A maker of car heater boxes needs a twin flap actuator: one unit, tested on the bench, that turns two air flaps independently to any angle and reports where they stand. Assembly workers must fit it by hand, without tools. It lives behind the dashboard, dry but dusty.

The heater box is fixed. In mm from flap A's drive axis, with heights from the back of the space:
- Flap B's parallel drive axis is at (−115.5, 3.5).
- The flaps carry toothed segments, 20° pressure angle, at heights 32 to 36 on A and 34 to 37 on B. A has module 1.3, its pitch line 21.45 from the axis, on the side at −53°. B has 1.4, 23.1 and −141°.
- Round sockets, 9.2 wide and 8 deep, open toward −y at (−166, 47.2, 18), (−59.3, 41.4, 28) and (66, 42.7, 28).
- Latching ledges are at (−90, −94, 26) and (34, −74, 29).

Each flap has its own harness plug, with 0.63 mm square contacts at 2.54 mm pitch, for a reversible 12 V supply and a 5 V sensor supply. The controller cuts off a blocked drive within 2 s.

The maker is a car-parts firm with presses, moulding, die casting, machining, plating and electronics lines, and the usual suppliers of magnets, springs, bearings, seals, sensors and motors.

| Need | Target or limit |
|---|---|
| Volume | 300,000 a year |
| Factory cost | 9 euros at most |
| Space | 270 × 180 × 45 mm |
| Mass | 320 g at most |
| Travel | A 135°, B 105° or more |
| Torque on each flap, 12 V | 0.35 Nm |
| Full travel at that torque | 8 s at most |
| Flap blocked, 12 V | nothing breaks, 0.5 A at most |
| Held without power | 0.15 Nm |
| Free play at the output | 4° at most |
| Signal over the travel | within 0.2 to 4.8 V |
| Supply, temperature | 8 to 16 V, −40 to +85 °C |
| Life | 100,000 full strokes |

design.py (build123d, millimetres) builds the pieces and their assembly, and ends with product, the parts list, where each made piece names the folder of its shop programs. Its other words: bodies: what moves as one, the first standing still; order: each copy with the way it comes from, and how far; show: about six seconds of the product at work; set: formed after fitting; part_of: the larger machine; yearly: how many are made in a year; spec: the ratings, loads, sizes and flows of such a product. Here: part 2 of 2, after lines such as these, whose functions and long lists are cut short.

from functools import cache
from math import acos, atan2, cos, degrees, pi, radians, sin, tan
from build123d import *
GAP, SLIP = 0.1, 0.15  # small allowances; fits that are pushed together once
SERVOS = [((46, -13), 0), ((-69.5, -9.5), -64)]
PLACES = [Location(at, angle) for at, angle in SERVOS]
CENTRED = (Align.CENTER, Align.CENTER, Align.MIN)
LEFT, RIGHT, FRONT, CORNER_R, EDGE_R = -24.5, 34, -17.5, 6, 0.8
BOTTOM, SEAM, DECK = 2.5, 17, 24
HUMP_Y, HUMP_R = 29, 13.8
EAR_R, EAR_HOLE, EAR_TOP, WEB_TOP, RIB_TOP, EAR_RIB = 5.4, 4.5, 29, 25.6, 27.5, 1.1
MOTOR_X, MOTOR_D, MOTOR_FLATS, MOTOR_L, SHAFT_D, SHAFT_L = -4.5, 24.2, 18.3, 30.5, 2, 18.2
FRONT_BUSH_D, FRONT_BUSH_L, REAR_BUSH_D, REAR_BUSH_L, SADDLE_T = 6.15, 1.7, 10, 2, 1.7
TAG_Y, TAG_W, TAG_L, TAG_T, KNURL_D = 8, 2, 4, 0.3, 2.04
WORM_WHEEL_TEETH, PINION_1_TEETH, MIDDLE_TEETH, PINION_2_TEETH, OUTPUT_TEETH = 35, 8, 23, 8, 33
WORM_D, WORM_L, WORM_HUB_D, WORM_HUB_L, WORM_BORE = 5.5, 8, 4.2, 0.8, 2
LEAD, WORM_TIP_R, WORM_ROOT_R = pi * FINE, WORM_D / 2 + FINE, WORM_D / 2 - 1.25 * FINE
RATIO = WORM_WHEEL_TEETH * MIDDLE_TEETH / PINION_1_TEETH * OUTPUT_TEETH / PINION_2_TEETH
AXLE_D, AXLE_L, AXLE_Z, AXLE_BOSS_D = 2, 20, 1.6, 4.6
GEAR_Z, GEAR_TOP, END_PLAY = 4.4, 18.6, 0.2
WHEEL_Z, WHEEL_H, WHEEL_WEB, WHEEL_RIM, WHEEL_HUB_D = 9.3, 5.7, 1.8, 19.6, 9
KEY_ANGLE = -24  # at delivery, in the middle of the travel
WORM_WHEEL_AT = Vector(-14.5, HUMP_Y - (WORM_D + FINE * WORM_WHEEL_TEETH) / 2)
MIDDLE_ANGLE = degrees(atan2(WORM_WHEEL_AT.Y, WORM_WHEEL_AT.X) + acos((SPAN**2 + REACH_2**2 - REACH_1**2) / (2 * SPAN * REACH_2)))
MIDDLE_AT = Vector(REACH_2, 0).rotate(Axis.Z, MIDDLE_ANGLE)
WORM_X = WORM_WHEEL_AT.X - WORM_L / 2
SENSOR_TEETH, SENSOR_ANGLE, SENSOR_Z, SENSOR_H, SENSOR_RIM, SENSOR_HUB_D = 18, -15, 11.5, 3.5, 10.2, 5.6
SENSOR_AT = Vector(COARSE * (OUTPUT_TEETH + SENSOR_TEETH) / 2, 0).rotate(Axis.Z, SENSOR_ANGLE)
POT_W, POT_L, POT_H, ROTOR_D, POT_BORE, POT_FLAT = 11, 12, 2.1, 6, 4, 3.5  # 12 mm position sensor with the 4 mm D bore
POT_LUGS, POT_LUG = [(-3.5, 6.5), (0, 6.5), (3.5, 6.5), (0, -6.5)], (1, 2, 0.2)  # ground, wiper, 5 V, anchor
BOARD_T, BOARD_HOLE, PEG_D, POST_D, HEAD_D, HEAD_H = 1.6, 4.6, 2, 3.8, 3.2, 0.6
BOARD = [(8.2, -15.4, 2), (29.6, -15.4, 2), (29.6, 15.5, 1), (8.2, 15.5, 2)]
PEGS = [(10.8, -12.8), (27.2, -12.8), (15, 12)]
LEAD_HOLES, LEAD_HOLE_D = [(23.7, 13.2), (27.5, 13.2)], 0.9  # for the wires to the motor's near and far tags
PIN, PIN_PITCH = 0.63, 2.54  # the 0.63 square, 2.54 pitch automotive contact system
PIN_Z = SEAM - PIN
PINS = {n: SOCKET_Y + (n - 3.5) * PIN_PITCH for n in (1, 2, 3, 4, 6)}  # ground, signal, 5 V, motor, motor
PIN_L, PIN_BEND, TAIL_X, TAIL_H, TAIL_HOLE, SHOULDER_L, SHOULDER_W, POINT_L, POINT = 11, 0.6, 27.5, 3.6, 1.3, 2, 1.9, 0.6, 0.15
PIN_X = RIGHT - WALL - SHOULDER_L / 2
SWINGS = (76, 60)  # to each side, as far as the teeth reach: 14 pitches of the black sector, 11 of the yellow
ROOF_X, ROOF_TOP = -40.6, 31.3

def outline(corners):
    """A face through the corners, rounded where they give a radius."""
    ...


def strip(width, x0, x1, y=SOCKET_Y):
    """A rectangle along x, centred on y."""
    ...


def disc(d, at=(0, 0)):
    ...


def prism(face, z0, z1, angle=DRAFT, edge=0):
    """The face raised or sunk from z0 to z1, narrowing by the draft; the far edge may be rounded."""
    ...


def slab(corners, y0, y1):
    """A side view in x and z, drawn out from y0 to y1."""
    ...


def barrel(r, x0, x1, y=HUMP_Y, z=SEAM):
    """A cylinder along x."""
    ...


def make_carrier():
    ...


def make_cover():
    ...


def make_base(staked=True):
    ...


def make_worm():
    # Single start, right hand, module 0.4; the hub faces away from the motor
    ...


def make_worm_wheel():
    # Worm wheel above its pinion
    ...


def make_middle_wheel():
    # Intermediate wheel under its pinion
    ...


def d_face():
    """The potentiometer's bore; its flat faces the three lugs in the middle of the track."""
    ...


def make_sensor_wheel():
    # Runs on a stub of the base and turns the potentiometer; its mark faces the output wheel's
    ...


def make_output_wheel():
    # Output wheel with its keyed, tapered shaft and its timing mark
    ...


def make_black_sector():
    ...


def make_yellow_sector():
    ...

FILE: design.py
# ---- Electric parts

def make_motor():
    # Can with two flats, bushes and two solder tags; the shaft points to -x
    with BuildPart() as p:
        add(barrel(MOTOR_D / 2, 0, MOTOR_L, 0, 0))
        fillet(p.edges().filter_by(GeomType.CIRCLE), EDGE_R)
        Box(2 * MOTOR_L, MOTOR_FLATS, 2 * MOTOR_D, mode=Mode.INTERSECT)
        add([barrel(FRONT_BUSH_D / 2, -FRONT_BUSH_L, 0, 0, 0), barrel(REAR_BUSH_D / 2, MOTOR_L, MOTOR_L + REAR_BUSH_L, 0, 0)])
        add([prism(strip(TAG_W, MOTOR_L - 1, MOTOR_L + TAG_L, y), 0, TAG_T, 0) for y in (-TAG_Y, TAG_Y)])
        add(barrel(SHAFT_D / 2 + 0.02, -FRONT_BUSH_L, MOTOR_L, 0, 0), mode=Mode.SUBTRACT)
    return p.part

def make_motor_shaft():
    # The motor's moving part, pushed back onto its thrust plate; knurled for the worm behind a plain tip with a round end
    with BuildPart() as p:
        add(barrel(SHAFT_D / 2, -SHAFT_L, MOTOR_L, 0, 0))
        fillet(p.edges().filter_by(GeomType.CIRCLE).sort_by(Axis.X)[0], 0.8)
        add(barrel(KNURL_D / 2, WORM_X - MOTOR_X, WORM_X - MOTOR_X + WORM_L, 0, 0))
    return p.part


def make_potentiometer():
    # Body and solder lugs
    with BuildPart() as p:
        Box(POT_W, POT_L, POT_H, align=CENTRED)
        with Locations(*POT_LUGS):
            Box(*POT_LUG, align=CENTRED)
        Cylinder(ROTOR_D / 2 + 0.02, POT_H, align=CENTRED, mode=Mode.SUBTRACT)
    return p.part


def make_potentiometer_rotor():
    with BuildPart() as p:
        add(prism(disc(ROTOR_D) - d_face(), GAP, POT_H, 0))
    return p.part


def make_axle():
    with BuildPart() as p:
        Cylinder(AXLE_D / 2, AXLE_L, align=CENTRED)
        chamfer(p.edges().filter_by(GeomType.CIRCLE), 0.2)
    return p.part

def make_board():
    # Carries the potentiometer and joins it and the motor's wires to the terminals
    holes = [(BOARD_HOLE, [SENSOR_AT]), (PEG_D + GAP, PEGS), (TAIL_HOLE, [(TAIL_X, y) for y in PINS.values()]), (LEAD_HOLE_D, LEAD_HOLES)]
    with BuildPart() as p:
        with BuildSketch():
            add(outline(BOARD))
            for d, spots in holes:
                with Locations(*spots):
                    Circle(d / 2, mode=Mode.SUBTRACT)
        extrude(amount=BOARD_T)
    return p.part


def terminal_corners(tail):
    """Half of the terminal's flat outline, from the tail to the pin's lead-in."""
    return [(tail, PIN / 2), (-SHOULDER_L / 2, PIN / 2), (-SHOULDER_L / 2, SHOULDER_W / 2), (SHOULDER_L / 2, SHOULDER_W / 2),
            (SHOULDER_L / 2, PIN / 2), (PIN_L - POINT_L, PIN / 2), (PIN_L, PIN / 2 - POINT)]


def make_terminal():
    # A square pin with shoulders, pressed into the base's slots; its pointed tail is bent up through the board
    knee = TAIL_X - PIN_X + PIN / 2
    half = terminal_corners(knee + PIN_BEND)
    with BuildPart() as p:
        add(prism(outline(half + [(x, -y) for x, y in half[::-1]]), 0, PIN, 0))
        add(slab([(knee - PIN, 0, PIN_BEND + PIN), (knee + 1, 0), (knee + 1, PIN), (knee, PIN, PIN_BEND), (knee, TAIL_H), (knee - PIN, TAIL_H)], -PIN / 2, PIN / 2))
        chamfer(p.edges().group_by(Axis.Z)[-1].filter_by(Axis.X), POINT, POINT_L, reference=p.faces().sort_by(Axis.Z)[-1])
    return p.part


def meshed(turned, teeth, toward, mate_teeth):
    """How far a gear is turned to mesh with one that is turned so and lies behind it, seen along 'toward'."""
    return toward + 180 + 180 / mate_teeth - (turned - toward) * teeth / mate_teeth


MIDDLE_TURN = meshed(KEY_ANGLE, OUTPUT_TEETH, MIDDLE_ANGLE, PINION_2_TEETH)
SENSOR_TURN = meshed(KEY_ANGLE, OUTPUT_TEETH, SENSOR_ANGLE, SENSOR_TEETH) % (360 / SENSOR_TEETH)
TO_WORM_WHEEL = WORM_WHEEL_AT - MIDDLE_AT
WORM_WHEEL_TURN = meshed(MIDDLE_TURN, MIDDLE_TEETH, degrees(atan2(TO_WORM_WHEEL.Y, TO_WORM_WHEEL.X)), PINION_1_TEETH)
WORM_TURN = -360 * WORM_L / 2 / LEAD + WORM_WHEEL_TEETH * (WORM_WHEEL_TURN - 90)
WORM_PLACE = Plane((WORM_X, HUMP_Y, SEAM), x_dir=(0, -1, 0), z_dir=(1, 0, 0)).location * Rot(0, 0, WORM_TURN % 360)


def copies(piece, *spots):
    """A copy at each spot of both servos."""
    return [servo * spot * piece for servo in PLACES for spot in spots or [Pos()]]


if __name__ == "__main__":
    delivery, on_board = Rot(0, 0, KEY_ANGLE), Pos(SENSOR_AT) * Pos(0, 0, SEAM + BOARD_T)
    assembly = Compound(children=[
        Pos() * make_carrier(),  # Carrier-1
        *copies(make_base()),  # Base
        *copies(make_cover()),  # Cover
        *copies(make_motor(), Pos(MOTOR_X, HUMP_Y, SEAM)),  # Motor
        *copies(make_motor_shaft(), Pos(MOTOR_X, HUMP_Y, SEAM)),  # Motor shaft
        *copies(make_worm(), WORM_PLACE),  # Worm
        *copies(make_axle(), *[Pos(at.X, at.Y, AXLE_Z) for at in (WORM_WHEEL_AT, MIDDLE_AT)]),  # Axle
        *copies(make_worm_wheel(), Pos(WORM_WHEEL_AT) * Pos(0, 0, GEAR_Z) * Rot(0, 0, WORM_WHEEL_TURN)),  # Worm wheel
        *copies(make_middle_wheel(), Pos(MIDDLE_AT) * Pos(0, 0, GEAR_Z) * Rot(0, 0, MIDDLE_TURN)),  # Intermediate wheel
        *copies(make_output_wheel(), Pos(0, 0, WHEEL_Z) * delivery),  # Output wheel
        *copies(make_sensor_wheel(), Pos(SENSOR_AT) * Pos(0, 0, SENSOR_Z) * Rot(0, 0, SENSOR_TURN)),  # Sensor wheel
        *copies(make_board(), Pos(0, 0, SEAM)),  # Sensor board
        *copies(make_potentiometer(), on_board),  # Potentiometer
        *copies(make_potentiometer_rotor(), on_board),  # Potentiometer rotor
        *copies(make_terminal(), *[Pos(PIN_X, y, PIN_Z) for y in PINS.values()]),  # Terminal
        PLACES[0] * delivery * make_black_sector(),  # Black sector-1
        PLACES[1] * delivery * make_yellow_sector(),  # Yellow sector-1
    ])

UP, TILT = [0, 0, 1], 22
MOTOR = ("DC motor, flat-sided 280 size, 12 V 2 W, 3.2 mNm at 2550 rpm, 7.5 mNm stalled at 0.33 A, 0.5 mNm detent or more, rear solder tags, "
         f"rear thrust plate, knurled shaft {SHAFT_L} +-0.15 proud when pushed back, end play 0.6 or more")
POTENTIOMETER = "hollow-shaft rotary position sensor, 12 mm SMD, 4 mm D bore, carbon track 5 kohm over 330 degrees, no end stops, 1 million cycles, -40 to 120 C"
SECTORS = ["Black sector-1", "Yellow sector-1"]


def servo_plan(n):
    """Bodies, joins, joints, wires and order of assembly of servo 1 or 2."""
    base, cover, motor, shaft, worm, worm_wheel, middle, output, sensor, board, pot, rotor = (f"{name}-{n}" for name in (
        "Base", "Cover", "Motor", "Motor shaft", "Worm", "Worm wheel", "Intermediate wheel", "Output wheel",
        "Sensor wheel", "Sensor board", "Potentiometer", "Potentiometer rotor"))
    axles, terminals = [f"Axle-{2 * n - k}" for k in (1, 0)], [f"Terminal-{5 * n - k}" for k in range(5)]
    sector, swing, tag_x = SECTORS[n - 1], SWINGS[n - 1], MOTOR_X + MOTOR_L + TAG_L - 0.7
    at = lambda x, y, z: list((PLACES[n - 1] * Pos(x, y, z)).position)
    way = lambda x, y, z: list(Vector(x, y, z).rotate(Axis.Z, SERVOS[n - 1][1]))
    hinge = lambda name, point, axis=UP: {"name": f"{name} {n}", "type": "hinge", "on": "frame", "moves": f"{name} {n}", "at": point, "axis": axis}
    couple = lambda follows, drive, ratio, *pair: {"follows": f"{follows} {n}", "drive": f"{drive} {n}", "ratio": ratio, "between": pair}
    drop = lambda *names: {"put": names, "from": UP, "travel": 30}
    wire = lambda colour, tag_y, bow, hole: {"d": 0.9, "finish": f"{colour} plastic", "through": [
        ["frame", at(tag_x, tag_y, SEAM + TAG_T), UP], ["frame", at(*bow, SEAM + 4), way(0, -1, 0)], ["frame", at(*hole, SEAM + BOARD_T), [0, 0, -1]]]}
    return {
        "bodies": {f"motor {n}": [shaft, worm], f"worm wheel {n}": [worm_wheel], f"intermediate {n}": [middle], f"output {n}": [output, sector],
                   f"sensor {n}": [sensor, rotor]},
        "joins": [[cover, "Carrier-1", "snap"], [cover, base, "snap"], [worm, shaft, "press"], [sector, output, "snap"], [base, board, "stake"],
                  *[[pin, base, "press"] for pin in axles + terminals], *[[t, board, "solder"] for t in (pot, *terminals)]],
        "joints": [hinge("motor", at(MOTOR_X, HUMP_Y, SEAM), way(-1, 0, 0)) | {"range": [-swing * RATIO, swing * RATIO]},
                   hinge("worm wheel", at(WORM_WHEEL_AT.X, WORM_WHEEL_AT.Y, SEAM)), hinge("intermediate", at(MIDDLE_AT.X, MIDDLE_AT.Y, GEAR_Z)),
                   hinge("output", at(0, 0, SEAM)) | {"range": [-swing, swing]}, hinge("sensor", at(SENSOR_AT.X, SENSOR_AT.Y, SENSOR_Z))],
        "couples": [couple("worm wheel", "motor", -1 / WORM_WHEEL_TEETH, worm_wheel, worm), couple("intermediate", "worm wheel", -PINION_1_TEETH / MIDDLE_TEETH, middle, worm_wheel),
                    couple("output", "intermediate", -PINION_2_TEETH / OUTPUT_TEETH, output, middle), couple("sensor", "output", -OUTPUT_TEETH / SENSOR_TEETH, sensor, output)],
        "stops": [{"joint": f"output {n}", "at": end, "between": [sector, cover]} for end in (-swing, swing)],
        "cables": [wire("red", HUMP_Y - TAG_Y, (tag_x - 2.5, HUMP_Y - TAG_Y - 3.5), LEAD_HOLES[0]), wire("black", HUMP_Y + TAG_Y, (tag_x + 2, HUMP_Y - TAG_Y), LEAD_HOLES[1])],
        "order": [{"group": f"drive {n}", "steps": [{"put": [motor, shaft]}, {"put": [worm], "from": way(-1, 0, 0), "travel": 20}]},
                  {"group": f"board {n}", "steps": [{"put": [board]}, drop(pot, rotor)]},
                  {"group": f"servo {n}", "steps": [{"put": [base]}, drop(*axles), drop(middle), drop(worm_wheel), drop(output), drop(sensor),
                                                    drop(*terminals), drop(f"@board {n}"), drop(f"@drive {n}"), drop(cover), drop(sector)]},
                  {"put": [f"@servo {n}"], "turn": {"at": at(ROOF_X - 0.2, 0, EAR_TOP), "axis": way(0, -1, 0), "angle": TILT},
                   "path": [way(4.5 * cos(radians(TILT)), 0, 4.5 * sin(radians(TILT))), [0, 0, 40]]}],
    }


ONE, TWO = servo_plan(1), servo_plan(2)
product = {
    "name": "Twin flap actuator module",
    "yearly": 300000,
    "part_of": "car heater box",  # its sockets for the prongs and hooks, and the flaps' segments
    "pieces": {
        "Carrier": {"folder": "carrier", "material": "PP-GF30", "finish": "#2f2f33 plastic"},
        "Base": {"folder": "base", "material": "PBT-GF30", "finish": "#3b3b41 plastic", "set": True},
        "Cover": {"folder": "cover", "material": "PBT-GF30", "finish": "#3b3b41 plastic"},
        "Worm": {"folder": "worm", "material": "brass C360", "finish": "brass"},
        "Worm wheel": {"folder": "worm_wheel", "material": "PEEK", "finish": "#c9b899 plastic"},
        "Intermediate wheel": {"folder": "intermediate_wheel", "material": "PBT-GF30", "finish": "#e6dfc8 plastic"},
        "Output wheel": {"folder": "output_wheel", "material": "PA6-GF30", "finish": "black plastic"},
        "Sensor wheel": {"folder": "sensor_wheel", "material": "acetal (POM)", "finish": "white plastic"},
        "Black sector": {"folder": "black_sector", "material": "acetal (POM)", "finish": "#27272b plastic"},
        "Yellow sector": {"folder": "yellow_sector", "material": "acetal (POM)", "finish": "#f0e078 plastic"},
        "Terminal": {"folder": "terminal", "material": "brass C260", "finish": "tin"},
        "Sensor board": {"folder": "sensor_board", "material": "FR4", "finish": "green plastic"},
        "Motor": {"bought": MOTOR, "material": "steel", "finish": "zinc steel", "grams": 41},
        "Motor shaft": {"bought": MOTOR, "material": "steel", "finish": "steel", "grams": 1},
        "Potentiometer": {"bought": POTENTIOMETER, "material": "PPS-GF40", "finish": "black plastic", "grams": 0.3},
        "Potentiometer rotor": {"bought": POTENTIOMETER, "material": "PPS-GF40", "finish": "white plastic", "grams": 0.1},
        "Axle": {"bought": f"hardened and ground dowel pin ISO 8734 {AXLE_D}x{AXLE_L}", "material": "bearing steel 100Cr6", "finish": "steel", "grams": 0.5},
    },
    "bodies": {"frame": ["Carrier-1"]} | ONE["bodies"] | TWO["bodies"],
    **{key: ONE[key] + TWO[key] for key in ("joins", "joints", "couples", "stops", "cables")},
    "order": [{"put": ["Carrier-1"]}] + ONE["order"] + TWO["order"],
    "spec": {"size": [244, 162, 39], "volts": 12, "watts": 4,
             # torques in N mm: 400 at the output from 3.2 at the motor, with the train 30% efficient
             "work": [{"drive": f"motor {n}", "by": "motor", "out": f"output {n}", "travel": 2 * SWINGS[n - 1], "newtons": 400, "rated": 3.2} for n in (1, 2)],
             # the outputs stall; the sensor wheels only turn their potentiometers
             "loads": [{"joint": f"{name} {n}", "newton_metres": torque} for name, torque in (("output", 0.9), ("sensor", 0.003)) for n in (1, 2)]},
    "show": [{"move": {"motor 1": 70 * RATIO, "motor 2": -55 * RATIO}, "seconds": 2, "steady": True},
             {"move": {"motor 1": -40 * RATIO, "motor 2": 40 * RATIO}, "seconds": 3, "steady": True},
             {"move": {"motor 1": 0, "motor 2": 0}, "seconds": 1, "steady": True}],
}
